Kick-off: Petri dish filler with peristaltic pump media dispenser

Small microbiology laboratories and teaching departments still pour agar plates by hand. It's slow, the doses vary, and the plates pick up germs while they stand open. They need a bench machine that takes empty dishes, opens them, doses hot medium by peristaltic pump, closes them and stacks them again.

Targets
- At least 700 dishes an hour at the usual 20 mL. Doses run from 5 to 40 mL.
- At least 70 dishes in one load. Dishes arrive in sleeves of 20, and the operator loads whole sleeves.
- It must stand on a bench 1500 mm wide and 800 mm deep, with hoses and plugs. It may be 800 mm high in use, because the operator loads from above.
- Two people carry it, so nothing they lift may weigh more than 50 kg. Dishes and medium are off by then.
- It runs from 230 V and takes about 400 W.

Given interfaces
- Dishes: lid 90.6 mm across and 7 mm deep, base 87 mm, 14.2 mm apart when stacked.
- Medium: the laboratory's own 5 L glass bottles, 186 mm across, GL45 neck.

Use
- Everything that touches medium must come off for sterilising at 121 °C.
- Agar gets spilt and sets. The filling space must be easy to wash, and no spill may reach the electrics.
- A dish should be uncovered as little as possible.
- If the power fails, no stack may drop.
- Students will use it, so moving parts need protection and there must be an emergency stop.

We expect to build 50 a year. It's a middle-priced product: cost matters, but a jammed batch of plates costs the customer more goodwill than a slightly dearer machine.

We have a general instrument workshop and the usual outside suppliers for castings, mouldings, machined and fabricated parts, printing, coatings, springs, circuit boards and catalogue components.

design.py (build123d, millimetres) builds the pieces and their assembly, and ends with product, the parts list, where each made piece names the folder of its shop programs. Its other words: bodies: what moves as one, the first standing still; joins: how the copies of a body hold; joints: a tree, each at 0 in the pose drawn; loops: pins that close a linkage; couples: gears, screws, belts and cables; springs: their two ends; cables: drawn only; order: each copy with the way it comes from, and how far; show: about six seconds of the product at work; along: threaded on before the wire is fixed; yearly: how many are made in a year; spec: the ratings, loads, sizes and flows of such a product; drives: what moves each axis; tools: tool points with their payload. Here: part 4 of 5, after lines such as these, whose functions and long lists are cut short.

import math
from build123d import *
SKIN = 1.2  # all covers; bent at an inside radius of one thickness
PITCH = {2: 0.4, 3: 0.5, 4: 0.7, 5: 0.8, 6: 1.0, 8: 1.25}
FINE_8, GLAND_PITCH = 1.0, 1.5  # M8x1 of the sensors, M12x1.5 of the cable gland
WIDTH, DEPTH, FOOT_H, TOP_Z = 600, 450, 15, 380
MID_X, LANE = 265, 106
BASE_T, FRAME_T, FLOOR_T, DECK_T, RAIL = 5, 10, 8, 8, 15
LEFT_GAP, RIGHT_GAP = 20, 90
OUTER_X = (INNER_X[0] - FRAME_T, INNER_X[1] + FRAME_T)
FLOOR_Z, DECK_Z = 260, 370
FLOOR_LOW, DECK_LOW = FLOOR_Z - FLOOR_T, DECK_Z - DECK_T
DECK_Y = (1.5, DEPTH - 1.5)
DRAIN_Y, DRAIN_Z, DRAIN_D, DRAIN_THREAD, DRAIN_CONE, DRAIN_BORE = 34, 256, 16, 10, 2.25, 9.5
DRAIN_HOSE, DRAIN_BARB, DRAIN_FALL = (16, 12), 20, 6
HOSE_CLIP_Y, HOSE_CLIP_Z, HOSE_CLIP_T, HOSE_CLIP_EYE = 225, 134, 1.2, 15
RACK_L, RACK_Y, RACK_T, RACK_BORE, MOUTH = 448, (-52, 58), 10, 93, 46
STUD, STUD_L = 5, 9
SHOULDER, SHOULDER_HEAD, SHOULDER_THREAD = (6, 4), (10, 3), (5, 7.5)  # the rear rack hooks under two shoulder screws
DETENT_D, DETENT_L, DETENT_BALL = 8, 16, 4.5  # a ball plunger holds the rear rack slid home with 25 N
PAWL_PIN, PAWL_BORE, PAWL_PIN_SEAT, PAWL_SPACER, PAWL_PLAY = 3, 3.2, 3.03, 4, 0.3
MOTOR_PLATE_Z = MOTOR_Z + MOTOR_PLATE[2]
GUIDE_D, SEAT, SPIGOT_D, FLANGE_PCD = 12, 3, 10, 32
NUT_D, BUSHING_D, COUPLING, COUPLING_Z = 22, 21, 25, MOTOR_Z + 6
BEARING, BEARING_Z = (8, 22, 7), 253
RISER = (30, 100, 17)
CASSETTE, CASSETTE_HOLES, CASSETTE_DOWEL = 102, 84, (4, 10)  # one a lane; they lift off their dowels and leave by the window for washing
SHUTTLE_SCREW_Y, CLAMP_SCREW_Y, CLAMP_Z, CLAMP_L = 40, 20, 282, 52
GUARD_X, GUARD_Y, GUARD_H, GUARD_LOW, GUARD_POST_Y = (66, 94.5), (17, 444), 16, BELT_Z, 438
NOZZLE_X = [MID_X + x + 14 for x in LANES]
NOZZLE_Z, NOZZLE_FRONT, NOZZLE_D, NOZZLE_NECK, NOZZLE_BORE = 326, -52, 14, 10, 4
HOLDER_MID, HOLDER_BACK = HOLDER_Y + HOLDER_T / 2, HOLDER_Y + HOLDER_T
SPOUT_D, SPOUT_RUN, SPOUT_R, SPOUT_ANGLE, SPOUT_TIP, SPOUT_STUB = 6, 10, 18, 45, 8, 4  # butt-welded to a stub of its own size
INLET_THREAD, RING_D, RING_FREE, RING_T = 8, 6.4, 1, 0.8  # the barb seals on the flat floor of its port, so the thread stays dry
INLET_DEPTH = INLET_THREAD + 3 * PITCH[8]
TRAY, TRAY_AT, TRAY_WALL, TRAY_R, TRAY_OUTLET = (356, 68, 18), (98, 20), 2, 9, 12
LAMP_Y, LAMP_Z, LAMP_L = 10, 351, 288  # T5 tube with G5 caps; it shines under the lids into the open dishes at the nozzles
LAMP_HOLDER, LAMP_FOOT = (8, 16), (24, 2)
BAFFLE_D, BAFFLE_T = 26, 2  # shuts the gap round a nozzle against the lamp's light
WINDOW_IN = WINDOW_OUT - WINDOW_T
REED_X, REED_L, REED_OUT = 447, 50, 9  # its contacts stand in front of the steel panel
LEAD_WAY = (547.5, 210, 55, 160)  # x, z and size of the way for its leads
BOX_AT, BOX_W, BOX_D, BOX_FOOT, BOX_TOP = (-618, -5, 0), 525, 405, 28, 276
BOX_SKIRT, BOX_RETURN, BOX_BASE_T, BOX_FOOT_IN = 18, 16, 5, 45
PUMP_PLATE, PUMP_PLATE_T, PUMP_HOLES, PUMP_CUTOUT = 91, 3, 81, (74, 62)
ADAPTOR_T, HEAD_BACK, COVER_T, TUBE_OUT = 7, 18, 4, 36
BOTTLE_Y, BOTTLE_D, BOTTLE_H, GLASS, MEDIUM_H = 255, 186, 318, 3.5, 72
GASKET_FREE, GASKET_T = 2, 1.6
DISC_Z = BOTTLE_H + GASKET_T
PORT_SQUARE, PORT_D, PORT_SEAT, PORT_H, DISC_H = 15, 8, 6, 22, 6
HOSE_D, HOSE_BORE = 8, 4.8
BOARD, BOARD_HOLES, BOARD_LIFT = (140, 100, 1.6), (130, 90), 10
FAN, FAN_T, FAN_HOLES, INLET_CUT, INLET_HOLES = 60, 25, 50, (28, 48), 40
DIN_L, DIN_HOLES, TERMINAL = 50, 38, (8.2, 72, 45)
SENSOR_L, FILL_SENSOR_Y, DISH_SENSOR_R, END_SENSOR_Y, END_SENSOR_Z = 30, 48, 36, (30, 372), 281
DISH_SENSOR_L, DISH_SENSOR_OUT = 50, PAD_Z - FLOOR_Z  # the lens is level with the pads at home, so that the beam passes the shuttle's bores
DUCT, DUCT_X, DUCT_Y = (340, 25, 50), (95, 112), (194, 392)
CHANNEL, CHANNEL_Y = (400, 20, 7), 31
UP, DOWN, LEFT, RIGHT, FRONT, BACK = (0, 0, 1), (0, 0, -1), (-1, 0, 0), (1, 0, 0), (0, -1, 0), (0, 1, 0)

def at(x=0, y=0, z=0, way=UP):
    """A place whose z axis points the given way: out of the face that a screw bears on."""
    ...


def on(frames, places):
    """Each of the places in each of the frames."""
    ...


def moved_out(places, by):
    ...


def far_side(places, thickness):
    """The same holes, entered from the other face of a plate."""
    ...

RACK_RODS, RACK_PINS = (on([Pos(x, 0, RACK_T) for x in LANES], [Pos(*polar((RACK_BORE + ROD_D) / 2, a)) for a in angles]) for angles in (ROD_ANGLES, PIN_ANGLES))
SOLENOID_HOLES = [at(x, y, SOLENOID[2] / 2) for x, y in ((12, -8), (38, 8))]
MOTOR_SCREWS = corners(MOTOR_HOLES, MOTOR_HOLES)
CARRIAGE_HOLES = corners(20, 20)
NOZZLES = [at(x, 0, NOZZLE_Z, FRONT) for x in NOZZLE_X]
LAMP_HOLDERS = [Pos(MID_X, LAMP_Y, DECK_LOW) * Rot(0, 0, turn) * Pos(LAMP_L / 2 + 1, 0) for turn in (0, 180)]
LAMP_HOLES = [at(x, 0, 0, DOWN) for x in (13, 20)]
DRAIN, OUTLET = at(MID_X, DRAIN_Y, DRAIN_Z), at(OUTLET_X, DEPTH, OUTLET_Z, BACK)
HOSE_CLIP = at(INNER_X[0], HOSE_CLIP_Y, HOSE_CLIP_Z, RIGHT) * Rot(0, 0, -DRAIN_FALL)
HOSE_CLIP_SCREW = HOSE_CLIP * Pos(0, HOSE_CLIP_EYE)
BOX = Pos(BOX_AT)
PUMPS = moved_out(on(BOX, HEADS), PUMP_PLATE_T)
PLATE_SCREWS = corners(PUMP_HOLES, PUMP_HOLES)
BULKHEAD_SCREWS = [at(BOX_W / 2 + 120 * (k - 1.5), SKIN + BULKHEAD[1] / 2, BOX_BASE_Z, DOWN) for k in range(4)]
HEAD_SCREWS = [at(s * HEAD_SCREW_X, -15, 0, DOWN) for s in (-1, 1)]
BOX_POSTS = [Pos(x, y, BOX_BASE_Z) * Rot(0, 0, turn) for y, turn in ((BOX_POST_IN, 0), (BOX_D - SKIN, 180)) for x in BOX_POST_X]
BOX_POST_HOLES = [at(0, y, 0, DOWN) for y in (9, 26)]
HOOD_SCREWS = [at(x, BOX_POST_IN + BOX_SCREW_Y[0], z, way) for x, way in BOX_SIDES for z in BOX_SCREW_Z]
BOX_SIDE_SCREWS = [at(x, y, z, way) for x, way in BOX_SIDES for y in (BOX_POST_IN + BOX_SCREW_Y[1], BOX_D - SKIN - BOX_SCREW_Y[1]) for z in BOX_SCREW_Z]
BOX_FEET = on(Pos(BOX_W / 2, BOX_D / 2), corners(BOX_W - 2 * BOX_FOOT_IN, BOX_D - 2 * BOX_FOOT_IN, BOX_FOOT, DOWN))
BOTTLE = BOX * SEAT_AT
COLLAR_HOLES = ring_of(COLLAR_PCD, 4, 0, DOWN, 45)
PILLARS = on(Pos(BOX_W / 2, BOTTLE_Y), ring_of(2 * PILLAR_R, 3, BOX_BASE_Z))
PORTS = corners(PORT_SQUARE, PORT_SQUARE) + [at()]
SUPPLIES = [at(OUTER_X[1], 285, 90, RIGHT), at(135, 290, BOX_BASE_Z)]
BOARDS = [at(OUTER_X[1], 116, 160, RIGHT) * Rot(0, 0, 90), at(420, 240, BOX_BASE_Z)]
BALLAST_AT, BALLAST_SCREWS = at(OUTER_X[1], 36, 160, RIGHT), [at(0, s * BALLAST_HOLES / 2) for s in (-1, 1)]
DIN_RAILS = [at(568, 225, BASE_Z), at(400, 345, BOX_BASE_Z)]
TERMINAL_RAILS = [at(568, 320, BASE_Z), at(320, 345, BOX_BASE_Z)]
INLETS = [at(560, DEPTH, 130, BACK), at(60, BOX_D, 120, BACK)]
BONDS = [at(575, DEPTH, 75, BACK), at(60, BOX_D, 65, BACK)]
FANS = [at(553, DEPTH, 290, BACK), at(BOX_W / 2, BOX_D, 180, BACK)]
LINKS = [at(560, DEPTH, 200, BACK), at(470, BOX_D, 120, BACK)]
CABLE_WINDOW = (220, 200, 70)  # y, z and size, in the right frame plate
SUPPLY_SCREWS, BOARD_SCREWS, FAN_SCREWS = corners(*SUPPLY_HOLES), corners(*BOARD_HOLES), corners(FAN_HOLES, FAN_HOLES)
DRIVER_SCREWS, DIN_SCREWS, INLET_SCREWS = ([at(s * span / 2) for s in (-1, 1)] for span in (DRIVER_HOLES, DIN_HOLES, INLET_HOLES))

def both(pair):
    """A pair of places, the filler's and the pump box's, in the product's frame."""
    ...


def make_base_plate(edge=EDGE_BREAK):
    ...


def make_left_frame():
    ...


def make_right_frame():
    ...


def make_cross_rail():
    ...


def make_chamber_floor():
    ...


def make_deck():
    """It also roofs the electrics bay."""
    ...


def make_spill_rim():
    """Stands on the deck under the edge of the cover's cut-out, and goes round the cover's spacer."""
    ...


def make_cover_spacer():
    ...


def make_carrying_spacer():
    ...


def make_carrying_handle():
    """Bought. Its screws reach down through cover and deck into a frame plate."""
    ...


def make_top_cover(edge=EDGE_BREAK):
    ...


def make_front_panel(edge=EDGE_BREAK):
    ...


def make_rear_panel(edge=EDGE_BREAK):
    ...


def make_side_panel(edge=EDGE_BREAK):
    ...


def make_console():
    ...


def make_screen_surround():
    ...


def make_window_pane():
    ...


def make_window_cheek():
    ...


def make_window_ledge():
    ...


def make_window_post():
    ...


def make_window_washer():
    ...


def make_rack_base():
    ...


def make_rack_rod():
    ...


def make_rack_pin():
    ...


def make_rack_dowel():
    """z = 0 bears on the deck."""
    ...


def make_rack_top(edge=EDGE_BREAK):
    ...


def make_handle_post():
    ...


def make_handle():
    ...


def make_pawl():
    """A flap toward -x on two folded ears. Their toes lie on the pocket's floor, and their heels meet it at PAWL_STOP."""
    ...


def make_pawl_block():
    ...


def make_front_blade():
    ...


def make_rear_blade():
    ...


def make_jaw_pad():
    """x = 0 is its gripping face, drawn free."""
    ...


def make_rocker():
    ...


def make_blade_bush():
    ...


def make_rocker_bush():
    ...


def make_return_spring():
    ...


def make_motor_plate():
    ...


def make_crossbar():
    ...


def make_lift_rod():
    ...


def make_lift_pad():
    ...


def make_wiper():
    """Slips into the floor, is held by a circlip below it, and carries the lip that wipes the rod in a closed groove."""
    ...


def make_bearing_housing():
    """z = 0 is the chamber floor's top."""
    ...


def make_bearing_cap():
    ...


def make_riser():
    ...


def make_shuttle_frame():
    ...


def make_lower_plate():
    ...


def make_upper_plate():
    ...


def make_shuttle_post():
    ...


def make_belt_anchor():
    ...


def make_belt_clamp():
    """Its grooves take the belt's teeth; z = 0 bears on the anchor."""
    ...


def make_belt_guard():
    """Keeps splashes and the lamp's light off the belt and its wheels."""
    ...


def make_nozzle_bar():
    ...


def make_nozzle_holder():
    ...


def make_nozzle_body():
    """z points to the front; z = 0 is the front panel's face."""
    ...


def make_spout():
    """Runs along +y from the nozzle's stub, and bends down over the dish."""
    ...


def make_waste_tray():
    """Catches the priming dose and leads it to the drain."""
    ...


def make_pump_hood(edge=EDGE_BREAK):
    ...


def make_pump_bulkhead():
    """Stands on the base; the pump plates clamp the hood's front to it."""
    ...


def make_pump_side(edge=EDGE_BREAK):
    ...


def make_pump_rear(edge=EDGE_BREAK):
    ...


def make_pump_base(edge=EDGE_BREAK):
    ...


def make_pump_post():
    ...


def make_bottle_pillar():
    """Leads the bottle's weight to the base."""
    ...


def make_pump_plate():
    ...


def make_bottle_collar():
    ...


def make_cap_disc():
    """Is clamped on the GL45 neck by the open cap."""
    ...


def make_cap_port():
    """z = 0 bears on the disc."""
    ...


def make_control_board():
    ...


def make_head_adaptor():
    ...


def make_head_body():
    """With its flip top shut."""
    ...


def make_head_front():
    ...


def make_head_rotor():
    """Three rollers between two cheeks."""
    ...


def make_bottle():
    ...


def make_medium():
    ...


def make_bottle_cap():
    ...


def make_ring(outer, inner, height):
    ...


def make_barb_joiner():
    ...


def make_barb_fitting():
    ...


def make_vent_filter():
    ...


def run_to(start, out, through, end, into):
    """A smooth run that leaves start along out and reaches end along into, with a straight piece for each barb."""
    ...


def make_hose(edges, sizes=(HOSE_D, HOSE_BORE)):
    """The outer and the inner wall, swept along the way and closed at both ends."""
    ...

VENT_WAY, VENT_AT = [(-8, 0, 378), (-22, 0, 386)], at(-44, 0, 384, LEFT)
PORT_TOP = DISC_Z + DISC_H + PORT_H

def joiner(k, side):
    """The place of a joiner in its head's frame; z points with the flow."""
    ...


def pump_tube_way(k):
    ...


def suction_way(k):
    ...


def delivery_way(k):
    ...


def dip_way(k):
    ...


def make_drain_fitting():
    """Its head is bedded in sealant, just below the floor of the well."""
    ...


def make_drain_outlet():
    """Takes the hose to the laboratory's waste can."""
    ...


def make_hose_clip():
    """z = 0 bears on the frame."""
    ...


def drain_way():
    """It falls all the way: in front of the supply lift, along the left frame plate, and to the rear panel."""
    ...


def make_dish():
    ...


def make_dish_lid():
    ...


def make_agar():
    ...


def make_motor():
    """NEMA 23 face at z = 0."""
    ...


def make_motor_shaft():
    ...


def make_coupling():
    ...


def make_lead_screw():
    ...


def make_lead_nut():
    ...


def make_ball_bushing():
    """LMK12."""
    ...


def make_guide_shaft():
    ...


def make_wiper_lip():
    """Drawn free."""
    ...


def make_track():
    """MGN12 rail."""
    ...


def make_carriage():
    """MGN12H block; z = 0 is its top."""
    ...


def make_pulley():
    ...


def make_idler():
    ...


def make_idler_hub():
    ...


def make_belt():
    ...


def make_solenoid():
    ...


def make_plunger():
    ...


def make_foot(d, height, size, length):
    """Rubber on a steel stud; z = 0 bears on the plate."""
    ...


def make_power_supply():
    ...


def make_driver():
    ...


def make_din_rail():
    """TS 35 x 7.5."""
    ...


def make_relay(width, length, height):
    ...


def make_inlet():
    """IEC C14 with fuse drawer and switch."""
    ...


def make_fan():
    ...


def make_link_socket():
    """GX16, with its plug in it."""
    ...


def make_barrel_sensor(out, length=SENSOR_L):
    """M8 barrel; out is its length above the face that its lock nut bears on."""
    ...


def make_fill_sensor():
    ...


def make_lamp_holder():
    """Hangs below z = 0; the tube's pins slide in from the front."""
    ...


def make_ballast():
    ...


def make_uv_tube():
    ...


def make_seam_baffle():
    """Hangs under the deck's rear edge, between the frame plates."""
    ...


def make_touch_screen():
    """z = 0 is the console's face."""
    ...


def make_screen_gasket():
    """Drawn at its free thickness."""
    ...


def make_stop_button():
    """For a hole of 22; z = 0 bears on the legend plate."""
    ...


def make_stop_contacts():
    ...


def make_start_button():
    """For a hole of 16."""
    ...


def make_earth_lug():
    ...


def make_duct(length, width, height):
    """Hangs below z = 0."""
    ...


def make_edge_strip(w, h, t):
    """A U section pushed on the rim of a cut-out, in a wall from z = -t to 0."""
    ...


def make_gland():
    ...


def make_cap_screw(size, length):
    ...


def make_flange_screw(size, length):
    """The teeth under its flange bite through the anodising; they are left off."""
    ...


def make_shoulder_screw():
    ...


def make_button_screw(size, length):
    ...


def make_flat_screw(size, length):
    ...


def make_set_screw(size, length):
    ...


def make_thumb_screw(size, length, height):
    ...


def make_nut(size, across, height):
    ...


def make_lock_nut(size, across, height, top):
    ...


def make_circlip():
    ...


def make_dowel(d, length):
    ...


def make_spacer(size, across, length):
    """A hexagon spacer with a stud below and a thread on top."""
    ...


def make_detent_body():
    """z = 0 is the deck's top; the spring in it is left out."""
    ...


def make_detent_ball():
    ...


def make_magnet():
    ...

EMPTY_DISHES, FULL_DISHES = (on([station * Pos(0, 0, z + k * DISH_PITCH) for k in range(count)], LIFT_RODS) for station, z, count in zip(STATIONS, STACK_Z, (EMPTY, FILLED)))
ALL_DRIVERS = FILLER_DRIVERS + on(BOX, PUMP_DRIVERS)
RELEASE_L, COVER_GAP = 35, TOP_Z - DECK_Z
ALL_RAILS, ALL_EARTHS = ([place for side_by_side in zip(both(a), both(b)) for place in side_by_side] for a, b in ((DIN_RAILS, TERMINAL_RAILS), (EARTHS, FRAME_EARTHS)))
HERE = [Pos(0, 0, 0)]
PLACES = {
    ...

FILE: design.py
    "Nozzle body": NOZZLES, "Spout": [Pos(x, HOLDER_BACK + 2.1 + SPOUT_STUB, NOZZLE_Z) for x in NOZZLE_X],
    "Nozzle set screw": [at(x + NOZZLE_NECK / 2 - 0.03 + 8, HOLDER_MID, NOZZLE_Z, RIGHT) for x in NOZZLE_X],
    "Barb ring": moved_out(NOZZLES, -NOZZLE_FRONT - INLET_DEPTH), "Nozzle barb": moved_out(NOZZLES, -NOZZLE_FRONT),
    "Light baffle": moved_out(NOZZLES, WINDOW_IN - BAFFLE_T), "Seam baffle": [Pos(MID_X, DECK_Y[1], DECK_LOW)], "Waste tray": [Pos(*TRAY_AT, FLOOR_Z)],
    "Drain fitting": [DRAIN], "Drain outlet": [OUTLET], "Drain nut": far_side([DRAIN], DRAIN_Z - FLOOR_LOW) + far_side([OUTLET], SKIN),
    "Drain hose": HERE, "Hose clip": [HOSE_CLIP], "Clip screw": moved_out([HOSE_CLIP_SCREW], 2 * HOSE_CLIP_T),
    "Lamp holder": LAMP_HOLDERS, "UV tube": [at(MID_X, LAMP_Y, LAMP_Z, RIGHT)], "Lamp screw": moved_out(on(LAMP_HOLDERS, LAMP_HOLES), LAMP_FOOT[1]),
    "Lamp ballast": [BALLAST_AT], "Ballast screw": moved_out(on(BALLAST_AT, BALLAST_SCREWS), 2),
    # pump box
    "Pump base": [BOX], "Pump hood": [BOX], "Pump rear": [BOX], "Pump side": on(BOX, [Pos(0, 0), Pos(BOX_W - SKIN, 0)]),
    "Pump post": on(BOX, BOX_POSTS), "Bottle pillar": on(BOX, PILLARS), "Pump foot": on(BOX, BOX_FEET),
    "Post screw": on(BOX, moved_out(on(BOX_POSTS, BOX_POST_HOLES), BOX_BASE_T) + far_side(PILLARS, BOX_BASE_T)),
    "Hood screw": on(BOX, HOOD_SCREWS), "Pump side screw": on(BOX, BOX_SIDE_SCREWS),
    "Pump bulkhead": [BOX], "Bulkhead screw": on(BOX, moved_out(BULKHEAD_SCREWS, BOX_BASE_T)),
    "Pump plate": PUMPS, "Plate screw": on(PUMPS, PLATE_SCREWS), "Head screw": moved_out(on(PUMPS, HEAD_SCREWS), PUMP_PLATE_T),
    "Pump head adaptor": PUMPS, "Pump head body": PUMPS, "Pump head front": PUMPS, "Pump rotor": PUMPS,
    "Bottle collar": [BOTTLE], "Collar screw": moved_out(on(BOTTLE, COLLAR_HOLES), SKIN),
    # bottle and hoses
    "Bottle": [BOTTLE], "Medium": [BOTTLE], "Bottle cap": [BOTTLE], "Cap gasket": moved_out([BOTTLE], DISC_Z - GASKET_T / 2 - GASKET_FREE / 2), "Cap disc": moved_out([BOTTLE], DISC_Z),
    "Cap port": moved_out(on(BOTTLE, PORTS), DISC_Z + DISC_H), "Vent hose": [BOTTLE], "Vent filter": [BOTTLE * VENT_AT],
    "Hose joiner": [PUMPS[k] * joiner(k, side).location for k in range(4) for side in (0, 1)],
    **{f"Pump tube {k + 1}": [PUMPS[k]] for k in range(4)},
    **{f"Dip tube {k + 1}": [BOTTLE] for k in range(4)},
    **{f"{kind} hose {k + 1}": HERE for kind in ("Suction", "Delivery") for k in range(4)},
    # electrics
    "Power supply": both(SUPPLIES),
    "Supply screw": far_side(on(both(SUPPLIES)[0], SUPPLY_SCREWS), FRAME_T), "Pump supply screw": far_side(on(both(SUPPLIES)[1], SUPPLY_SCREWS), BOX_BASE_T),
    "Stepper driver": ALL_DRIVERS, "Driver screw": moved_out(on(ALL_DRIVERS, DRIVER_SCREWS), 3),
    "Control board": moved_out(both(BOARDS), BOARD_LIFT), "Board spacer": on(both(BOARDS), BOARD_SCREWS), "Board screw": moved_out(on(both(BOARDS), BOARD_SCREWS), BOARD_LIFT + BOARD[2]),
    "DIN rail": ALL_RAILS, "DIN screw": moved_out(on(ALL_RAILS, DIN_SCREWS), 1),
    "Safety relay": both(DIN_RAILS)[:1], "Stop relay": both(DIN_RAILS)[1:],
    "Terminal block": on(both(TERMINAL_RAILS), [Pos(-TERMINAL[0], 0), Pos(0, 0)]), "Earth terminal": on(both(TERMINAL_RAILS), [Pos(TERMINAL[0], 0)]),
    "Earth lug": ALL_EARTHS, "Earth screw": moved_out(ALL_EARTHS, 1),
    "Bond lug": far_side(both(BONDS), SKIN), "Bond screw": both(BONDS), "Bond nut": far_side(both(BONDS), SKIN + 1),
    "Mains inlet": both(INLETS), "Inlet screw": moved_out(on(both(INLETS), INLET_SCREWS), 3), "Inlet nut": far_side(on(both(INLETS), INLET_SCREWS), SKIN),
    "Fan": moved_out(both(FANS), -SKIN), "Fan screw": on(both(FANS), FAN_SCREWS), "Fan nut": far_side(on(both(FANS), FAN_SCREWS), SKIN + FAN_T),
    "Link socket": both(LINKS), "Link nut": far_side(both(LINKS), SKIN),
    "Wiring duct": [Pos(x, y, FLOOR_LOW) for x, y in zip(DUCT_X, DUCT_Y)], "Cable channel": [Pos(DUCT_X[0], CHANNEL_Y, DECK_LOW)],
    "Panel edging": [at(LEAD_WAY[0], 0, LEAD_WAY[1], FRONT)], "Frame edging": [at(OUTER_X[1], *CABLE_WINDOW[:2], RIGHT)],
    # dishes
    "Petri dish": EMPTY_DISHES + FULL_DISHES, "Dish lid": EMPTY_DISHES + FULL_DISHES, "Agar": FULL_DISHES,
}


def placed(name, piece):
    return [place * piece for place in PLACES[name]]


def copies(name, first=1, last=None):
    return [f"{name}-{k}" for k in range(first, (last or len(PLACES[name])) + 1)]


def share(names, k, of=2):
    """The k-th of so many equal shares of each piece's copies."""
    out = []
    for name in [names] if isinstance(names, str) else names:
        n = len(PLACES[name]) // of
        out += copies(name, k * n + 1, (k + 1) * n)
    return out


def every(*names):
    return share(names, 0, 1)


if __name__ == "__main__":
    assembly = Compound(children=[
        *placed("Base plate", make_base_plate()),  # Base plate
        *placed("Left frame", make_left_frame()),  # Left frame
        *placed("Right frame", make_right_frame()),  # Right frame
        *placed("Chamber floor", make_chamber_floor()),  # Chamber floor
        *placed("Deck", make_deck()),  # Deck
        *placed("Spill rim", make_spill_rim()),  # Spill rim
        *placed("Cross rail", make_cross_rail()),  # Cross rail
        *placed("Filler foot", make_foot(40, FOOT_H, 8, 16)),  # Filler foot
        *placed("Foot nut", make_lock_nut(8, 13, 6.8, 9.2)),  # Foot nut
        *placed("Frame screw", make_flange_screw(5, 16)),  # Frame screw
        *placed("Rail screw", make_cap_screw(5, 20)),  # Rail screw

        *placed("Floor screw", make_cap_screw(4, 20)),  # Floor screw
        *placed("Deck dowel", make_dowel(6, 16)),  # Deck dowel
        *placed("Top cover", make_top_cover()),  # Top cover
        *placed("Front panel", make_front_panel()),  # Front panel
        *placed("Rear panel", make_rear_panel()),  # Rear panel
        *placed("Side panel", make_side_panel()),  # Side panel
        *placed("Console", make_console()),  # Console
        *placed("Cover spacer", make_cover_spacer()),  # Cover spacer
        *placed("Cover screw", make_cap_screw(4, 16)),  # Cover screw
        *placed("Carrying spacer", make_carrying_spacer()),  # Carrying spacer
        *placed("Carrying handle", make_carrying_handle()),  # Carrying handle
        *placed("Carrying screw", make_cap_screw(5, 35)),  # Carrying screw
        *placed("Short spacer", make_spacer(4, 7, LEFT_GAP)),  # Short spacer
        *placed("Long spacer", make_spacer(4, 7, RIGHT_GAP)),  # Long spacer
        *placed("Panel screw", make_button_screw(4, 8)),  # Panel screw
        *placed("Sill screw", make_button_screw(5, 12)),  # Sill screw
        *placed("Console insert", make_ring(5, 4, -8)),  # Console insert
        *placed("Screen insert", make_ring(4, 3, -5)),  # Screen insert
        *placed("Touch screen", make_touch_screen()),  # Touch screen
        *placed("Screen surround", make_screen_surround()),  # Screen surround
        *placed("Screen screw", make_button_screw(3, 6)),  # Screen screw
        *placed("Screen gasket", make_screen_gasket()),  # Screen gasket
        *placed("Stop legend", make_ring(40, 22.3, 1)),  # Stop legend
        *placed("Emergency stop button", make_stop_button()),  # Emergency stop button
        *placed("Stop contacts", make_stop_contacts()),  # Stop contacts
        *placed("Start button", make_start_button()),  # Start button
        *placed("Start nut", make_nut(16, 19, 3)),  # Start nut
        *placed("Window pane", make_window_pane()),  # Window pane
        *placed("Window cheek", make_window_cheek()),  # Window cheek
        *placed("Window ledge", make_window_ledge()),  # Window ledge
        *placed("Window post", make_window_post()),  # Window post
        *placed("Window washer", make_window_washer()),  # Window washer
        *placed("Window screw", make_cap_screw(6, 16)),  # Window screw
        *placed("Window magnet", make_magnet()),  # Window magnet
        *placed("Reed switch", make_barrel_sensor(REED_OUT, REED_L)),  # Reed switch
        *placed("Rack base", make_rack_base()),  # Rack base
        *placed("Rack top", make_rack_top()),  # Rack top
        *placed("Rack rod", make_rack_rod()),  # Rack rod
        *placed("Rack pin", make_rack_pin()),  # Rack pin
        *placed("Rod screw", make_button_screw(3, 8)),  # Rod screw
        *placed("Handle post", make_handle_post()),  # Handle post
        *placed("Handle screw", make_button_screw(4, 8)),  # Handle screw
        *placed("Handle pin", make_dowel(2.5, 12)),  # Handle pin
        *placed("Handle", make_handle()),  # Handle
        *placed("Pawl", make_pawl()),  # Pawl
        *placed("Pawl block", make_pawl_block()),  # Pawl block
        *placed("Block screw", make_button_screw(3, 12)),  # Block screw
        *placed("Pawl pin", make_dowel(PAWL_PIN, 35)),  # Pawl pin
        *placed("End pawl pin", make_dowel(PAWL_PIN, 30)),  # End pawl pin
        *placed("Release pin", make_dowel(3, RELEASE_L)),  # Release pin
        *placed("Front rack dowel", make_rack_dowel()),  # Front rack dowel
        *placed("Rear rack dowel", make_shoulder_screw()),  # Rear rack dowel
        *placed("Rack magnet", make_magnet()),  # Rack magnet
        *placed("Rack detent", make_detent_body()),  # Rack detent
        *placed("Detent ball", make_detent_ball()),  # Detent ball
        *placed("Rack switch", make_barrel_sensor(0)),  # Rack switch
        *placed("Switch gland", make_gland()),  # Switch gland
        *placed("Pawl spacer", make_ring(5, PAWL_BORE, PAWL_SPACER)),  # Pawl spacer
        *placed("Front blade", make_front_blade()),  # Front blade
        *placed("Rear blade", make_rear_blade()),  # Rear blade
        *placed("Jaw pad", make_jaw_pad()),  # Jaw pad
        *placed("Blade bush", make_blade_bush()),  # Blade bush
        *placed("Blade screw", make_button_screw(4, 10)),  # Blade screw
        *placed("Rocker", make_rocker()),  # Rocker
        *placed("Rocker bush", make_rocker_bush()),  # Rocker bush
        *placed("Rocker screw", make_button_screw(4, 12)),  # Rocker screw
        *placed("Rocker pin", make_dowel(3, 6)),  # Rocker pin
        *placed("Solenoid", make_solenoid()),  # Solenoid
        *placed("Solenoid screw", make_cap_screw(3, 12)),  # Solenoid screw
        *placed("Solenoid plunger", make_plunger()),  # Solenoid plunger
        *placed("Return spring", make_return_spring()),  # Return spring
        *placed("Plunger screw", make_button_screw(4, 8)),  # Plunger screw
        *placed("Fill sensor", make_fill_sensor()),  # Fill sensor
        *placed("Sensor screw", make_cap_screw(2, 8)),  # Sensor screw
        *placed("Stepper motor", make_motor()),  # Stepper motor
        *placed("Motor shaft", make_motor_shaft()),  # Motor shaft
        *placed("Pump motor screw", make_button_screw(4, 10)),  # Pump motor screw
        *placed("Motor screw", make_cap_screw(4, 14)),  # Motor screw
        *placed("Motor plate", make_motor_plate()),  # Motor plate
        *placed("Guide shaft", make_guide_shaft()),  # Guide shaft
        *placed("Shaft screw", make_cap_screw(6, 16)),  # Shaft screw
        *placed("Lower buffer", make_ring(20, GUIDE_D - 0.2, 19)),  # Lower buffer
        *placed("Supply buffer", make_ring(20, GUIDE_D - 0.2, -2)),  # Supply buffer
        *placed("Output buffer", make_ring(20, GUIDE_D - 0.2, -12)),  # Output buffer
        *placed("Coupling", make_coupling()),  # Coupling
        *placed("Coupling set screw", make_set_screw(4, 8)),  # Coupling set screw
        *placed("Lead screw", make_lead_screw()),  # Lead screw
        *placed("Lead nut", make_lead_nut()),  # Lead nut
        *placed("Nut screw", make_button_screw(4, 12)),  # Nut screw
        *placed("Bearing inner ring", make_ring(12.5, BEARING[0], BEARING[2])),  # Bearing inner ring
        *placed("Bearing outer ring", make_ring(BEARING[1], 12.7, BEARING[2])),  # Bearing outer ring
        *placed("Lock nut", make_lock_nut(8, 13, 6.8, 9.2)),  # Lock nut
        *placed("Bearing housing", make_bearing_housing()),  # Bearing housing
        *placed("Bearing cap", make_bearing_cap()),  # Bearing cap
        *placed("Housing screw", make_cap_screw(3, 16)),  # Housing screw
        *placed("Crossbar", make_crossbar()),  # Crossbar
        *placed("Ball bushing", make_ball_bushing()),  # Ball bushing
        *placed("Bushing screw", make_cap_screw(4, 12)),  # Bushing screw
        *placed("Lift rod", make_lift_rod()),  # Lift rod
        *placed("Lift rod screw", make_cap_screw(6, 25)),  # Lift rod screw
        *placed("Lift pad", make_lift_pad()),  # Lift pad
        *placed("Pad screw", make_flat_screw(6, 20)),  # Pad screw
        *placed("Wiper", make_wiper()),  # Wiper
        *placed("Wiper lip", make_wiper_lip()),  # Wiper lip
        *placed("Wiper clip", make_circlip()),  # Wiper clip
        *placed("Lift home sensor", make_barrel_sensor(20)),  # Lift home sensor
        *placed("Shuttle rail", make_track()),  # Shuttle rail
        *placed("Track screw", make_cap_screw(3, 10)),  # Track screw
        *placed("Shuttle buffer", make_foot(10, 12, 4, 8)),  # Shuttle buffer
        *placed("Shuttle carriage", make_carriage()),  # Shuttle carriage
        *placed("Riser", make_riser()),  # Riser
        *placed("Riser screw", make_cap_screw(3, 12)),  # Riser screw
        *placed("Shuttle frame", make_shuttle_frame()),  # Shuttle frame
        *placed("Shuttle screw", make_flat_screw(5, 16)),  # Shuttle screw
        *placed("Cassette dowel", make_dowel(*CASSETTE_DOWEL)),  # Cassette dowel
        *placed("Lower plate", make_lower_plate()),  # Lower plate
        *placed("Upper plate", make_upper_plate()),  # Upper plate
        *placed("Shuttle post", make_shuttle_post()),  # Shuttle post
        *placed("Cassette screw", make_flat_screw(4, 12)),  # Cassette screw
        *placed("Belt anchor", make_belt_anchor()),  # Belt anchor
        *placed("Belt clamp", make_belt_clamp()),  # Belt clamp
        *placed("Clamp screw", make_button_screw(3, 16)),  # Clamp screw
        *placed("Pulley", make_pulley()),  # Pulley
        *placed("Pulley set screw", make_set_screw(4, 6)),  # Pulley set screw
        *placed("Idler", make_idler()),  # Idler
        *placed("Idler hub", make_idler_hub()),  # Idler hub
        *placed("Idler screw", make_cap_screw(5, 35)),  # Idler screw
        *placed("Idler nut", make_nut(5, 8, 4.7)),  # Idler nut
        *placed("Belt", make_belt()),  # Belt
        *placed("Belt guard", make_belt_guard()),  # Belt guard
        *placed("Guard spacer", make_spacer(4, 7, GUARD_H)),  # Guard spacer
        *placed("Guard screw", make_button_screw(4, 8)),  # Guard screw
        *placed("Shuttle home sensor", make_barrel_sensor(19)),  # Shuttle home sensor
        *placed("Dish sensor", make_barrel_sensor(DISH_SENSOR_OUT, DISH_SENSOR_L)),  # Dish sensor
        *placed("Sensor nut", make_nut(8, 13, 4)),  # Sensor nut
        *placed("Nozzle bar", make_nozzle_bar()),  # Nozzle bar
        *placed("Bar screw", make_thumb_screw(4, 25, 3.5)),  # Bar screw
        *placed("Nozzle holder", make_nozzle_holder()),  # Nozzle holder
        *placed("Holder screw", make_flat_screw(3, 20)),  # Holder screw
        *placed("Nozzle body", make_nozzle_body()),  # Nozzle body
        *placed("Spout", make_spout()),  # Spout
        *placed("Nozzle set screw", make_set_screw(4, 8)),  # Nozzle set screw
        *placed("Nozzle barb", make_barb_fitting()),  # Nozzle barb
        *placed("Barb ring", make_ring(RING_D, NOZZLE_BORE, RING_FREE)),  # Barb ring
        *placed("Light baffle", make_ring(BAFFLE_D, NOZZLE_D - 0.4, BAFFLE_T)),  # Light baffle
        *placed("Seam baffle", make_seam_baffle()),  # Seam baffle
        *placed("Waste tray", make_waste_tray()),  # Waste tray
        *placed("Drain fitting", make_drain_fitting()),  # Drain fitting
        *placed("Drain outlet", make_drain_outlet()),  # Drain outlet
        *placed("Drain nut", make_nut(DRAIN_D, 19, 3)),  # Drain nut
        *placed("Drain hose", make_hose(drain_way(), DRAIN_HOSE)),  # Drain hose
        *placed("Hose clip", make_hose_clip()),  # Hose clip
        *placed("Clip screw", make_button_screw(4, 10)),  # Clip screw
        *placed("Lamp holder", make_lamp_holder()),  # Lamp holder
        *placed("UV tube", make_uv_tube()),  # UV tube
        *placed("Lamp screw", make_button_screw(3, 8)),  # Lamp screw
        *placed("Lamp ballast", make_ballast()),  # Lamp ballast
        *placed("Ballast screw", make_button_screw(4, 10)),  # Ballast screw
        *placed("Pump base", make_pump_base()),  # Pump base
        *placed("Pump hood", make_pump_hood()),  # Pump hood
        *placed("Pump rear", make_pump_rear()),  # Pump rear
        *placed("Pump side", make_pump_side()),  # Pump side
        *placed("Pump post", make_pump_post()),  # Pump post
        *placed("Bottle pillar", make_bottle_pillar()),  # Bottle pillar
        *placed("Pump foot", make_foot(46, BOX_FOOT, 8, 16)),  # Pump foot
        *placed("Post screw", make_flange_screw(4, 12)),  # Post screw
        *placed("Hood screw", make_button_screw(3, 8)),  # Hood screw
        *placed("Pump side screw", make_cap_screw(4, 12)),  # Pump side screw
        *placed("Pump bulkhead", make_pump_bulkhead()),  # Pump bulkhead
        *placed("Bulkhead screw", make_cap_screw(3, 12)),  # Bulkhead screw
        *placed("Pump plate", make_pump_plate()),  # Pump plate
        *placed("Plate screw", make_button_screw(4, 10)),  # Plate screw
        *placed("Head screw", make_cap_screw(3, 8)),  # Head screw
        *placed("Pump head adaptor", make_head_adaptor()),  # Pump head adaptor
        *placed("Pump head body", make_head_body()),  # Pump head body
        *placed("Pump head front", make_head_front()),  # Pump head front
        *placed("Pump rotor", make_head_rotor()),  # Pump rotor
        *placed("Bottle collar", make_bottle_collar()),  # Bottle collar
        *placed("Collar screw", make_button_screw(3, 6)),  # Collar screw
        *placed("Bottle", make_bottle()),  # Bottle
        *placed("Medium", make_medium()),  # Medium
        *placed("Bottle cap", make_bottle_cap()),  # Bottle cap
        *placed("Cap gasket", make_ring(44, 37, GASKET_FREE)),  # Cap gasket
        *placed("Cap disc", make_cap_disc()),  # Cap disc
        *placed("Cap port", make_cap_port()),  # Cap port
        *placed("Vent hose", make_hose(run_to((0, 0, PORT_TOP), UP, VENT_WAY, VENT_AT.position, LEFT))),  # Vent hose
        *placed("Vent filter", make_vent_filter()),  # Vent filter
        *placed("Hose joiner", make_barb_joiner()),  # Hose joiner
        *placed("Pump tube 1", make_hose(pump_tube_way(0))),  # Pump tube 1
        *placed("Pump tube 2", make_hose(pump_tube_way(1))),  # Pump tube 2
        *placed("Pump tube 3", make_hose(pump_tube_way(2))),  # Pump tube 3
        *placed("Pump tube 4", make_hose(pump_tube_way(3))),  # Pump tube 4
        *placed("Dip tube 1", make_hose(dip_way(0))),  # Dip tube 1
        *placed("Dip tube 2", make_hose(dip_way(1))),  # Dip tube 2
        *placed("Dip tube 3", make_hose(dip_way(2))),  # Dip tube 3
        *placed("Dip tube 4", make_hose(dip_way(3))),  # Dip tube 4
        *placed("Suction hose 1", make_hose(suction_way(0))),  # Suction hose 1
        *placed("Suction hose 2", make_hose(suction_way(1))),  # Suction hose 2
        *placed("Suction hose 3", make_hose(suction_way(2))),  # Suction hose 3
        *placed("Suction hose 4", make_hose(suction_way(3))),  # Suction hose 4
        *placed("Delivery hose 1", make_hose(delivery_way(0))),  # Delivery hose 1
        *placed("Delivery hose 2", make_hose(delivery_way(1))),  # Delivery hose 2
        *placed("Delivery hose 3", make_hose(delivery_way(2))),  # Delivery hose 3
        *placed("Delivery hose 4", make_hose(delivery_way(3))),  # Delivery hose 4
        *placed("Power supply", make_power_supply()),  # Power supply
        *placed("Supply screw", make_cap_screw(4, 14)),  # Supply screw
        *placed("Pump supply screw", make_button_screw(4, 10)),  # Pump supply screw
        *placed("Stepper driver", make_driver()),  # Stepper driver
        *placed("Driver screw", make_button_screw(4, 8)),  # Driver screw
        *placed("Control board", make_control_board()),  # Control board
        *placed("Board spacer", make_spacer(3, 5.5, BOARD_LIFT)),  # Board spacer
        *placed("Board screw", make_button_screw(3, 6)),  # Board screw
        *placed("DIN rail", make_din_rail()),  # DIN rail
        *placed("DIN screw", make_button_screw(4, 6)),  # DIN screw
        *placed("Safety relay", make_relay(22.5, 99, 114)),  # Safety relay
        *placed("Stop relay", make_relay(17.5, 80, 62)),  # Stop relay
        *placed("Terminal block", make_relay(*TERMINAL)),  # Terminal block
        *placed("Earth terminal", make_relay(*TERMINAL)),  # Earth terminal
        *placed("Earth lug", make_earth_lug()),  # Earth lug
        *placed("Earth screw", make_button_screw(4, 6)),  # Earth screw
        *placed("Bond lug", make_earth_lug()),  # Bond lug
        *placed("Bond screw", make_button_screw(4, 8)),  # Bond screw
        *placed("Bond nut", make_nut(4, 7, 3.2)),  # Bond nut
        *placed("Mains inlet", make_inlet()),  # Mains inlet
        *placed("Inlet screw", make_button_screw(3, 8)),  # Inlet screw
        *placed("Inlet nut", make_nut(3, 5.5, 2.4)),  # Inlet nut
        *placed("Fan", make_fan()),  # Fan
        *placed("Fan screw", make_button_screw(4, 35)),  # Fan screw
        *placed("Fan nut", make_lock_nut(4, 7, 3.2, 5)),  # Fan nut
        *placed("Link socket", make_link_socket()),  # Link socket
        *placed("Link nut", make_nut(16, 19, 3)),  # Link nut
        *placed("Wiring duct", make_duct(*DUCT)),  # Wiring duct
        *placed("Cable channel", make_duct(*CHANNEL)),  # Cable channel
        *placed("Panel edging", make_edge_strip(*LEAD_WAY[2:], SKIN)),  # Panel edging
        *placed("Frame edging", make_edge_strip(CABLE_WINDOW[2], CABLE_WINDOW[2], FRAME_T)),  # Frame edging
        *placed("Petri dish", make_dish()),  # Petri dish
        *placed("Dish lid", make_dish_lid()),  # Dish lid
        *placed("Agar", make_agar()),  # Agar
    ])

# ---------------------------------------------------------------- product

ALU, SHEET, INOX, INOX_BAR, WETTED, BRASS = "aluminium 6061-T6", "steel DC01", "stainless steel 304", "stainless steel 303", "stainless steel 316", "brass C360"
ANODISED, GREY, STEEL, BROWN, CREAM = "anodised aluminium", "#b9babb paint", "stainless steel", "#30100a translucent", "#e2e2d2 plastic"
STEPPER = "NEMA 23 stepper motor 57 x 56, 1.2 N m, 2.8 A, front flange tapped M4"
PUMP_HEAD = "flip-top peristaltic pump head, 3 rollers on ball bearings, for 1.6 wall tube"
LEAD_SCREW = "lead screw Tr12x8 P2, four starts, with flanged bronze nut, ends machined"
PROFILE_RAIL = "profile rail MGN12 x 310 with carriage MGN12H"
BELT_IDLER = "toothed idler HTD 3M, 20 teeth, on ball bearings"
PULL_SOLENOID = "pull solenoid 24 V 36 W at 25% duty, 30 N at 6 mm"
BALL_PLUNGER = "stainless ball plunger M8 x 16 with locking patch, travel 1.5, 18 to 31 N"


def made(folder, material, finish, **more):
    return {"folder": folder, "material": material, "finish": finish, **more}


def standard(name, finish=STEEL):
    return {"bought": name, "finish": finish}


def unit(name, finish, grams, **more):
    return {"bought": name, "finish": finish, "grams": grams, **more}


def xyz(place):
    return [round(v, 3) for v in place.position]


def axis_of(place, local=UP):
    return [round(v, 6) for v in (place * Pos(local)).position - place.position]


def male(d, z0, z1, pitch=None):
    return [{"male": True, "d": d, "pitch": pitch or PITCH[d], "from": [0, 0, z0], "to": [0, 0, z1]}]


def female(d, places, depth, pitch=None):
    return [{"male": False, "d": d, "pitch": pitch or PITCH[d], "from": xyz(q), "to": xyz(q * Pos(0, 0, -depth))} for q in places]


def spacer(size, length, grams):
    return unit(f"hexagon spacer M{size} x {length}, male and female", "zinc steel", grams, threads=male(size, 0, -2 * size) + female(size, [at(0, 0, length)], 2 * size + 1))


def barrel(name, out, length=SENSOR_L):
    return unit(name, STEEL, 0.4 * length, threads=male(8, out, out - length, FINE_8))


def hose(grams, name="silicone hose 4.8 x 1.6, cut to length", finish="#dcdcd2 rubber", material="silicone", d=HOSE_D):
    return unit(name, finish, grams, material=material, tube=d)


PIECES = {
    "Base plate": made("base_plate", ALU, ANODISED),
    "Left frame": made("left_frame", ALU, ANODISED),
    "Right frame": made("right_frame", ALU, ANODISED),
    "Chamber floor": made("chamber_floor", ALU, "black anodised aluminium"),
    "Deck": made("deck", ALU, ANODISED),
    "Spill rim": made("spill_rim", "rubber EPDM", "black rubber"),
    "Cross rail": made("cross_rail", ALU, ANODISED),
    "Filler foot": unit("rubber foot 40 x 15 on a steel stud M8", "black rubber", 28, threads=male(8, 0, -16)),
    "Foot nut": standard("ISO7040 M8"),
    "Frame screw": unit("socket screw with serrated flange M5x16", STEEL, 4.5, threads=male(5, 0, -16)),
    "Rail screw": standard("ISO4762 M5x20"),
    "Floor screw": standard("ISO4762 M4x20"),
    "Deck dowel": standard("ISO2338 6x16"),
    "Top cover": made("top_cover", SHEET, GREY),
    "Front panel": made("front_panel", SHEET, GREY),
    "Rear panel": made("rear_panel", SHEET, GREY),
    "Side panel": made("side_panel", SHEET, GREY),
    "Console": made("console", "PA12", GREY),
    "Cover spacer": made("cover_spacer", ALU, ANODISED),
    "Cover screw": standard("ISO4762 M4x16"),
    "Carrying spacer": made("carrying_spacer", ALU, ANODISED),
    "Carrying handle": unit("aluminium bridge handle 20 x 120, counterbored for M5 screws from above", "black paint", 150),
    "Carrying screw": standard("ISO4762 M5x35"),
    "Short spacer": spacer(4, LEFT_GAP, 6),
    "Long spacer": spacer(4, RIGHT_GAP, 28),
    "Panel screw": standard("ISO7380 M4x8"),
    "Sill screw": standard("ISO7380 M5x12"),
    "Console insert": standard("INSERT M4x8", "brass"),
    "Screen insert": standard("INSERT M3x5", "brass"),
    "Touch screen": unit("5 inch touch screen, RS485, 24 V 3 W", "white plastic", 190),
    "Screen surround": made("screen_surround", "acrylic", "#f07828 plastic"),
    "Screen screw": standard("ISO7380 M3x6"),
    "Screen gasket": unit("self-adhesive foam tape 0.8 thick, cut to length", "black rubber", 1, material="foam"),
    "Stop legend": unit("emergency stop legend plate, 40 mm", "#f0c020 plastic", 2),
    "Emergency stop button": unit("emergency stop button 22 mm, twist to release", "#c8102e plastic", 25, threads=male(22, 0, -16, 1.5)),
    "Stop contacts": unit("ring nut and contact block, 2 NC, 24 V 6 A", "black plastic", 30, threads=female(22, [at()], 14, 1.5)),
    "Start button": unit("lit push button switch 16 mm, 24 V", "#6ec6ff plastic", 15, threads=male(16, 0, -16, 1)),
    "Start nut": unit("panel nut M16x1", STEEL, 3, threads=female(16, [at(0, 0, 3)], 3, 1)),
    "Window pane": made("window_pane", "acrylic", BROWN),
    "Window cheek": made("window_cheek", "acrylic", BROWN),
    "Window ledge": made("window_ledge", "acrylic", BROWN),
    "Window post": made("window_post", INOX_BAR, STEEL, threads=male(5, -1.5, -12)),
    "Window washer": made("window_washer", INOX_BAR, STEEL),
    "Window screw": standard("ISO4762 M6x16"),
    "Window magnet": standard("MAGNET 6x3"),
    "Reed switch": barrel("reed safety switch M8x1 x 50, 2 NO, 24 V 0.5 A", REED_OUT, REED_L),
    "Rack base": made("rack_base", ALU, "#e4e6e6 anodised aluminium", threads=female(STUD, RACK_RODS + RACK_PINS, RACK_T)),
    "Rack top": made("rack_top", INOX, STEEL),
    "Rack rod": made("rack_rod", INOX_BAR, STEEL, threads=male(STUD, -1.5, -STUD_L)),
    "Rack pin": made("rack_pin", INOX_BAR, STEEL, threads=male(STUD, -1.5, -STUD_L)),
    "Rod screw": standard("ISO7380 M3x8"),
    "Handle post": made("handle_post", INOX_BAR, STEEL),
    "Handle screw": standard("ISO7380 M4x8"),
    "Handle pin": standard("ISO2338 2.5x12"),
    "Handle": made("handle", INOX, STEEL),
    "Pawl": made("pawl", INOX, STEEL),
    "Pawl block": made("pawl_block", ALU, ANODISED),
    "Block screw": standard("ISO7380 M3x12", "blackened steel"),
    "Pawl pin": unit("hardened stainless dowel pin ISO 8734 3 x 35", STEEL, 1.9),
    "End pawl pin": unit("hardened stainless dowel pin ISO 8734 3 x 30", STEEL, 1.7),
    "Release pin": unit("hardened stainless dowel pin ISO 8734 3 x 35", STEEL, 1.9),
    "Front rack dowel": made("front_rack_dowel", INOX_BAR, STEEL),
    "Rear rack dowel": unit("low-head shoulder screw 6 x 4, M5", STEEL, 3.8, threads=male(SHOULDER_THREAD[0], 0, -SHOULDER_THREAD[1])),
    "Rack magnet": standard("MAGNET 6x3"),
    "Rack detent": unit(BALL_PLUNGER, STEEL, 3.6, threads=male(DETENT_D, 0, -DETENT_L)),
    "Detent ball": unit(BALL_PLUNGER, STEEL, 0.4),
    "Rack switch": barrel("reed safety switch M8x1 x 30, 2 NO, 24 V 0.5 A", 0),
    "Switch gland": standard("GLAND M12", "grey plastic"),
    "Pawl spacer": unit("stainless spacer sleeve 3.2 x 5 x 4", STEEL, 0.4),
    "Front blade": made("front_blade", INOX, STEEL),
    "Rear blade": made("rear_blade", INOX, STEEL),
    "Jaw pad": unit("self-adhesive silicone sponge strip 6 x 2, cut to length", "#d8d8d0 rubber", 0.2, material="silicone foam"),
    "Blade bush": made("blade_bush", BRASS, "brass"),
    "Blade screw": standard("ISO7380 M4x10"),
    "Rocker": made("rocker", INOX, STEEL),
    "Rocker bush": made("rocker_bush", BRASS, "brass"),
    "Rocker screw": standard("ISO7380 M4x12"),
    "Rocker pin": standard("ISO2338 3x6"),
    "Solenoid": unit(PULL_SOLENOID, "zinc steel", 280, threads=female(3, SOLENOID_HOLES, 5)),
    "Solenoid screw": standard("ISO4762 M3x12"),
    "Solenoid plunger": unit(PULL_SOLENOID, STEEL, 34, threads=female(4, [at(0, 0, 0, DOWN)], 10)),
    "Return spring": made("return_spring", "spring steel", "blackened steel"),
    "Plunger screw": standard("ISO7380 M4x8"),
    "Fill sensor": unit("flat diffuse photoelectric sensor, NPN, 24 V 20 mA", "black plastic", 5),
    "Sensor screw": standard("ISO4762 M2x8"),
    "Stepper motor": unit(STEPPER, "black paint", 670, threads=female(4, MOTOR_SCREWS, 8)),
    "Motor shaft": unit(STEPPER, STEEL, 30),
    "Pump motor screw": standard("ISO7380 M4x10"),
    "Motor screw": standard("ISO4762 M4x14"),
    "Motor plate": made("motor_plate", ALU, ANODISED),
    "Guide shaft": unit("hardened linear shaft 12 x 179, both ends tapped M6", STEEL, 152, threads=female(6, [at(0, 0, MOTOR_PLATE_Z - SEAT, DOWN), at(0, 0, FLOOR_LOW + SEAT)], 14)),
    "Shaft screw": standard("ISO4762 M6x16"),
    "Lower buffer": unit("rubber buffer sleeve 12 x 20 x 19, 80 Shore A", "black rubber", 5, material="rubber"),
    "Supply buffer": unit("rubber buffer ring 12 x 20 x 2", "black rubber", 0.5, material="rubber"),
    "Output buffer": unit("rubber buffer sleeve 12 x 20 x 12", "black rubber", 3, material="rubber"),
    "Coupling": unit("beam coupling 25 x 25, bores 8", "aluminium", 28, threads=female(4, [at(COUPLING / 2, 0, z, RIGHT) for z in (6, 19)], 8.5)),
    "Coupling set screw": standard("ISO4026 M4x8"),
    "Lead screw": unit(LEAD_SCREW, STEEL, 132, threads=male(8, BEARING_Z + 2 * BEARING[2] - 0.5, BEARING_Z + 2 * BEARING[2] + 11)),
    "Lead nut": unit(LEAD_SCREW, "bronze", 85),
    "Nut screw": standard("ISO7380 M4x12"),
    "Bearing inner ring": standard("BEARING 608"),
    "Bearing outer ring": standard("BEARING 608"),
    "Lock nut": standard("ISO7040 M8"),
    "Bearing housing": made("bearing_housing", ALU, ANODISED),
    "Bearing cap": made("bearing_cap", ALU, ANODISED),
    "Housing screw": standard("ISO4762 M3x16"),
    "Crossbar": made("crossbar", ALU, ANODISED),
    "Ball bushing": unit("flanged linear ball bushing LMK12UU", STEEL, 55),
    "Bushing screw": standard("ISO4762 M4x12"),
    "Lift rod": made("lift_rod", INOX_BAR, STEEL),
    "Lift rod screw": standard("ISO4762 M6x25"),
    "Lift pad": made("lift_pad", ALU, ANODISED),
    "Pad screw": standard("ISO10642 M6x20"),
    "Wiper": made("wiper", "PTFE", "#efe6c0 plastic"),
    "Wiper lip": unit("rod wiper ring 12 x 18 x 3.5/5, FKM", "black rubber", 1, material="rubber FKM"),
    "Wiper clip": unit("circlip DIN 471 18 x 1.2", STEEL, 1, flexible=True),
    "Lift home sensor": barrel("optical home switch M8x1, NPN, 24 V 15 mA", 20),
    "Shuttle rail": unit(PROFILE_RAIL, STEEL, 200),
    "Track screw": standard("ISO4762 M3x10"),
    "Shuttle buffer": unit("rubber buffer 10 x 12 on a stud M4", "black rubber", 3, threads=male(4, 0, -8)),
    "Shuttle carriage": unit(PROFILE_RAIL, STEEL, 55, threads=female(3, CARRIAGE_HOLES, 4)),
    "Riser": made("riser", ALU, ANODISED, threads=female(5, [at(0, s * SHUTTLE_SCREW_Y, RISER[2]) for s in (-1, 1)], RISER[2])),
    "Riser screw": standard("ISO4762 M3x12"),
    "Shuttle frame": made("shuttle_frame", ALU, "grey anodised aluminium"),
    "Shuttle screw": standard("ISO10642 M5x16"),
    "Cassette dowel": standard("ISO2338 4x10"),
    "Lower plate": made("lower_plate", ALU, "grey anodised aluminium"),
    "Upper plate": made("upper_plate", ALU, "grey anodised aluminium"),
    "Shuttle post": made("shuttle_post", INOX_BAR, STEEL),
    "Cassette screw": standard("ISO10642 M4x12"),
    "Belt anchor": made("belt_anchor", ALU, ANODISED),
    "Belt clamp": made("belt_clamp", ALU, ANODISED),
    "Clamp screw": standard("ISO7380 M3x16"),
    "Pulley": unit("toothed pulley HTD 3M, 20 teeth, bore 8", "aluminium", 12, threads=female(4, [at(10, 0, -9.5, RIGHT)], 6)),
    "Pulley set screw": standard("ISO4026 M4x6"),
    "Idler": unit(BELT_IDLER, "aluminium", 8),
    "Idler hub": unit(BELT_IDLER, STEEL, 8),
    "Idler screw": standard("ISO4762 M5x35"),
    "Idler nut": standard("ISO4032 M5"),
    "Belt": unit("toothed belt HTD 801-3M-9, 3 mm pitch", "black rubber", 18, material="rubber"),
    "Belt guard": made("belt_guard", INOX, STEEL),
    "Guard spacer": spacer(4, GUARD_H, 5),
    "Guard screw": standard("ISO7380 M4x8"),
    "Shuttle home sensor": barrel("optical home switch M8x1, NPN, 24 V 15 mA", 19),
    "Dish sensor": barrel("diffuse photoelectric sensor M8x1 x 50, range 150 mm, adjustable, NPN, 24 V 15 mA", DISH_SENSOR_OUT, DISH_SENSOR_L),  # set to switch on one clear lid
    "Sensor nut": standard("ISO4035 M8x1"),
    "Nozzle bar": made("nozzle_bar", ALU, ANODISED),
    "Bar screw": unit("knurled thumb screw DIN 653 M4x25", STEEL, 8, threads=male(4, 0, -25)),
    "Nozzle holder": made("nozzle_holder", ALU, ANODISED),
    "Holder screw": standard("ISO10642 M3x20"),
    "Nozzle body": made("nozzle_body", WETTED, STEEL),
    "Spout": made("spout", WETTED, STEEL),
    "Nozzle set screw": standard("ISO4026 M4x8"),
    "Nozzle barb": unit("flat-bottom hose barb M8 for 4.8 bore", "#eceadc plastic", 2, material="PP", threads=male(8, 0, 1 - INLET_THREAD)),
    "Barb ring": unit("silicone sealing ring 4 x 6.4 x 1", "white rubber", 0.1, material="silicone"),
    "Light baffle": unit("black silicone washer 13.6 x 26 x 2", "black rubber", 1, material="silicone"),
    "Seam baffle": unit("self-adhesive black silicone sponge strip 10 x 10, cut to length", "black rubber", 12, material="silicone foam"),
    "Waste tray": made("waste_tray", ALU, ANODISED),
    "Drain fitting": unit("countersunk drain fitting M16x1 with barb for 12 bore", STEEL, 18, material=WETTED, threads=male(DRAIN_D, -3, -DRAIN_THREAD, 1)),
    "Drain outlet": unit("bulkhead connector M16x1 with barbs for 12 bore", STEEL, 38, material=WETTED, threads=male(DRAIN_D, 0, -DRAIN_THREAD, 1)),
    "Drain nut": unit("panel nut M16x1", STEEL, 3, threads=female(DRAIN_D, [at(0, 0, 3)], 3, 1)),
    "Drain hose": hose(68, "silicone hose 12 x 2, cut to length", d=DRAIN_HOSE[0]),
    "Hose clip": unit("nylon P-clip 16", "black plastic", 2, material="PA6"),
    "Clip screw": standard("ISO7380 M4x10"),
    "Lamp holder": unit("lamp holder G5, UV-resistant, 2 A", "white plastic", 6),
    "UV tube": unit("UV-C lamp T5 8 W, G5 caps, 288 mm", "#c8d8ff plastic", 30, material="glass"),
    "Lamp screw": standard("ISO7380 M3x8"),
    "Lamp ballast": unit("electronic ballast for a T5 tube, 24 V 10 W", "white plastic", 60),
    "Ballast screw": standard("ISO7380 M4x10"),
    "Pump base": made("pump_base", ALU, ANODISED),
    "Pump hood": made("pump_hood", SHEET, GREY),
    "Pump rear": made("pump_rear", SHEET, GREY),
    "Pump side": made("pump_side", SHEET, GREY),
    "Pump post": made("pump_post", ALU, ANODISED),
    "Bottle pillar": made("bottle_pillar", ALU, ANODISED),
    "Pump foot": unit("rubber foot 46 x 28 on a steel stud M8", "black rubber", 53, threads=male(8, 0, -16)),
    "Post screw": unit("socket screw with serrated flange M4x12", STEEL, 2.2, threads=male(4, 0, -12)),
    "Hood screw": standard("ISO7380 M3x8"),
    "Pump side screw": standard("ISO4762 M4x12"),
    "Pump bulkhead": made("pump_bulkhead", ALU, ANODISED),
    "Bulkhead screw": standard("ISO4762 M3x12"),
    "Pump plate": made("pump_plate", INOX, "#6b6660 steel"),
    "Plate screw": standard("ISO7380 M4x10"),
    "Head screw": standard("ISO4762 M3x8"),
    "Pump head adaptor": unit(PUMP_HEAD, "black plastic", 30, threads=female(3, HEAD_SCREWS, ADAPTOR_T - 1)),
    "Pump head body": unit(PUMP_HEAD, CREAM, 145),
    "Pump head front": unit(PUMP_HEAD, "#242426 plastic", 15),
    "Pump rotor": unit(PUMP_HEAD, STEEL, 110),
    "Bottle collar": made("bottle_collar", ALU, "#d2d4d8 anodised aluminium"),
    "Collar screw": standard("ISO7380 M3x6"),
    "Bottle": unit("borosilicate laboratory bottle 5 L, GL45", "clear", 1400, material="glass", threads=male(45, BOTTLE_H - 18, BOTTLE_H, 4)),
    "Medium": unit("agar medium, 1.7 L", "#a85c08 plastic", 1700, material="liquid agar", prop=True),
    "Bottle cap": unit("open screw cap GL45", "#1428b4 plastic", 14, material="PP", threads=female(45, [at(0, 0, BOTTLE_H)], 18, 4)),
    "Cap gasket": unit("silicone gasket for GL45", "white rubber", 1, material="silicone"),
    "Cap disc": made("cap_disc", WETTED, STEEL),
    "Cap port": made("cap_port", WETTED, STEEL),
    "Vent hose": hose(3),
    "Vent filter": unit("vent filter 25 mm, 0.2 um", "#f4b4bc plastic", 3, material="PP"),
    "Hose joiner": unit("straight barbed joiner for 4.8 bore", "#eceadc plastic", 1, material="PP"),
    "Pump tube 1": hose(6, "pump tube 4.8 x 1.6, TPE", "#e6d488 rubber", "TPE"),
    "Pump tube 2": hose(6, "pump tube 4.8 x 1.6, TPE", "#e6d488 rubber", "TPE"),
    "Pump tube 3": hose(6, "pump tube 4.8 x 1.6, TPE", "#e6d488 rubber", "TPE"),
    "Pump tube 4": hose(6, "pump tube 4.8 x 1.6, TPE", "#e6d488 rubber", "TPE"),
    "Dip tube 1": hose(12),
    "Dip tube 2": hose(12),
    "Dip tube 3": hose(12),
    "Dip tube 4": hose(12),
    "Suction hose 1": hose(28),
    "Suction hose 2": hose(39),
    "Suction hose 3": hose(41),
    "Suction hose 4": hose(56),
    "Delivery hose 1": hose(39),
    "Delivery hose 2": hose(42),
    "Delivery hose 3": hose(32),
    "Delivery hose 4": hose(22),
    "Power supply": unit("power supply 100-240 V to 24 V 8.8 A 200 W", "aluminium", 660, threads=female(4, far_side(SUPPLY_SCREWS, 0), 7)),
    "Supply screw": standard("ISO4762 M4x14"),
    "Pump supply screw": standard("ISO7380 M4x10"),
    "Stepper driver": unit("stepper driver DM542, 24 V, 4.2 A peak", "black paint", 230),
    "Driver screw": standard("ISO7380 M4x8"),
    "Control board": made("control_board", "FR4", "green"),
    "Board spacer": spacer(3, BOARD_LIFT, 2),
    "Board screw": standard("ISO7380 M3x6"),
    "DIN rail": unit("DIN rail TS 35 x 7.5, 50 long", "zinc steel", 25),
    "DIN screw": standard("ISO7380 M4x6"),
    "Safety relay": unit("safety relay 24 V, two channels, 3 NO 8 A", "#f0c020 plastic", 190),
    "Stop relay": unit("force-guided relay 24 V, 2 NO 10 A", "grey plastic", 80),
    "Terminal block": unit("push-in terminal block for TS 35, six ways joined, 2.5 mm2, 24 A", "grey plastic", 18),
    "Earth terminal": unit("push-in earth terminal block for TS 35, six ways joined, 2.5 mm2", "#58a838 plastic", 22),
    "Earth lug": unit("ring terminal M4 with serrated face, for the earth wire", "tin", 1),
    "Earth screw": standard("ISO7380 M4x6"),
    "Bond lug": unit("ring terminal M4 with serrated face, for the earth wire", "tin", 1),
    "Bond screw": standard("ISO7380 M4x8"),
    "Bond nut": standard("ISO4032 M4"),
    "Mains inlet": unit("IEC C14 inlet with switch and fuse T3.15 A, 250 V", "black plastic", 40),
    "Inlet screw": standard("ISO7380 M3x8"),
    "Inlet nut": standard("ISO4032 M3"),
    "Fan": unit("fan 60 x 25, 24 V 2 W", "black plastic", 55),
    "Fan screw": standard("ISO7380 M4x35"),
    "Fan nut": standard("ISO10511 M4"),
    "Link socket": unit("keyed connector GX16, 6 poles, socket and plug, 5 A", STEEL, 30, threads=male(16, 0, -9, 1)),
    "Link nut": unit("panel nut M16x1", STEEL, 3, threads=female(16, [at(0, 0, 3)], 3, 1)),
    "Wiring duct": unit("self-adhesive slotted wiring duct 25 x 50, cut to length", "grey plastic", 65, material="PVC"),
    "Cable channel": unit("self-adhesive slotted aluminium cable channel 20 x 7, cut to length", ANODISED, 52),
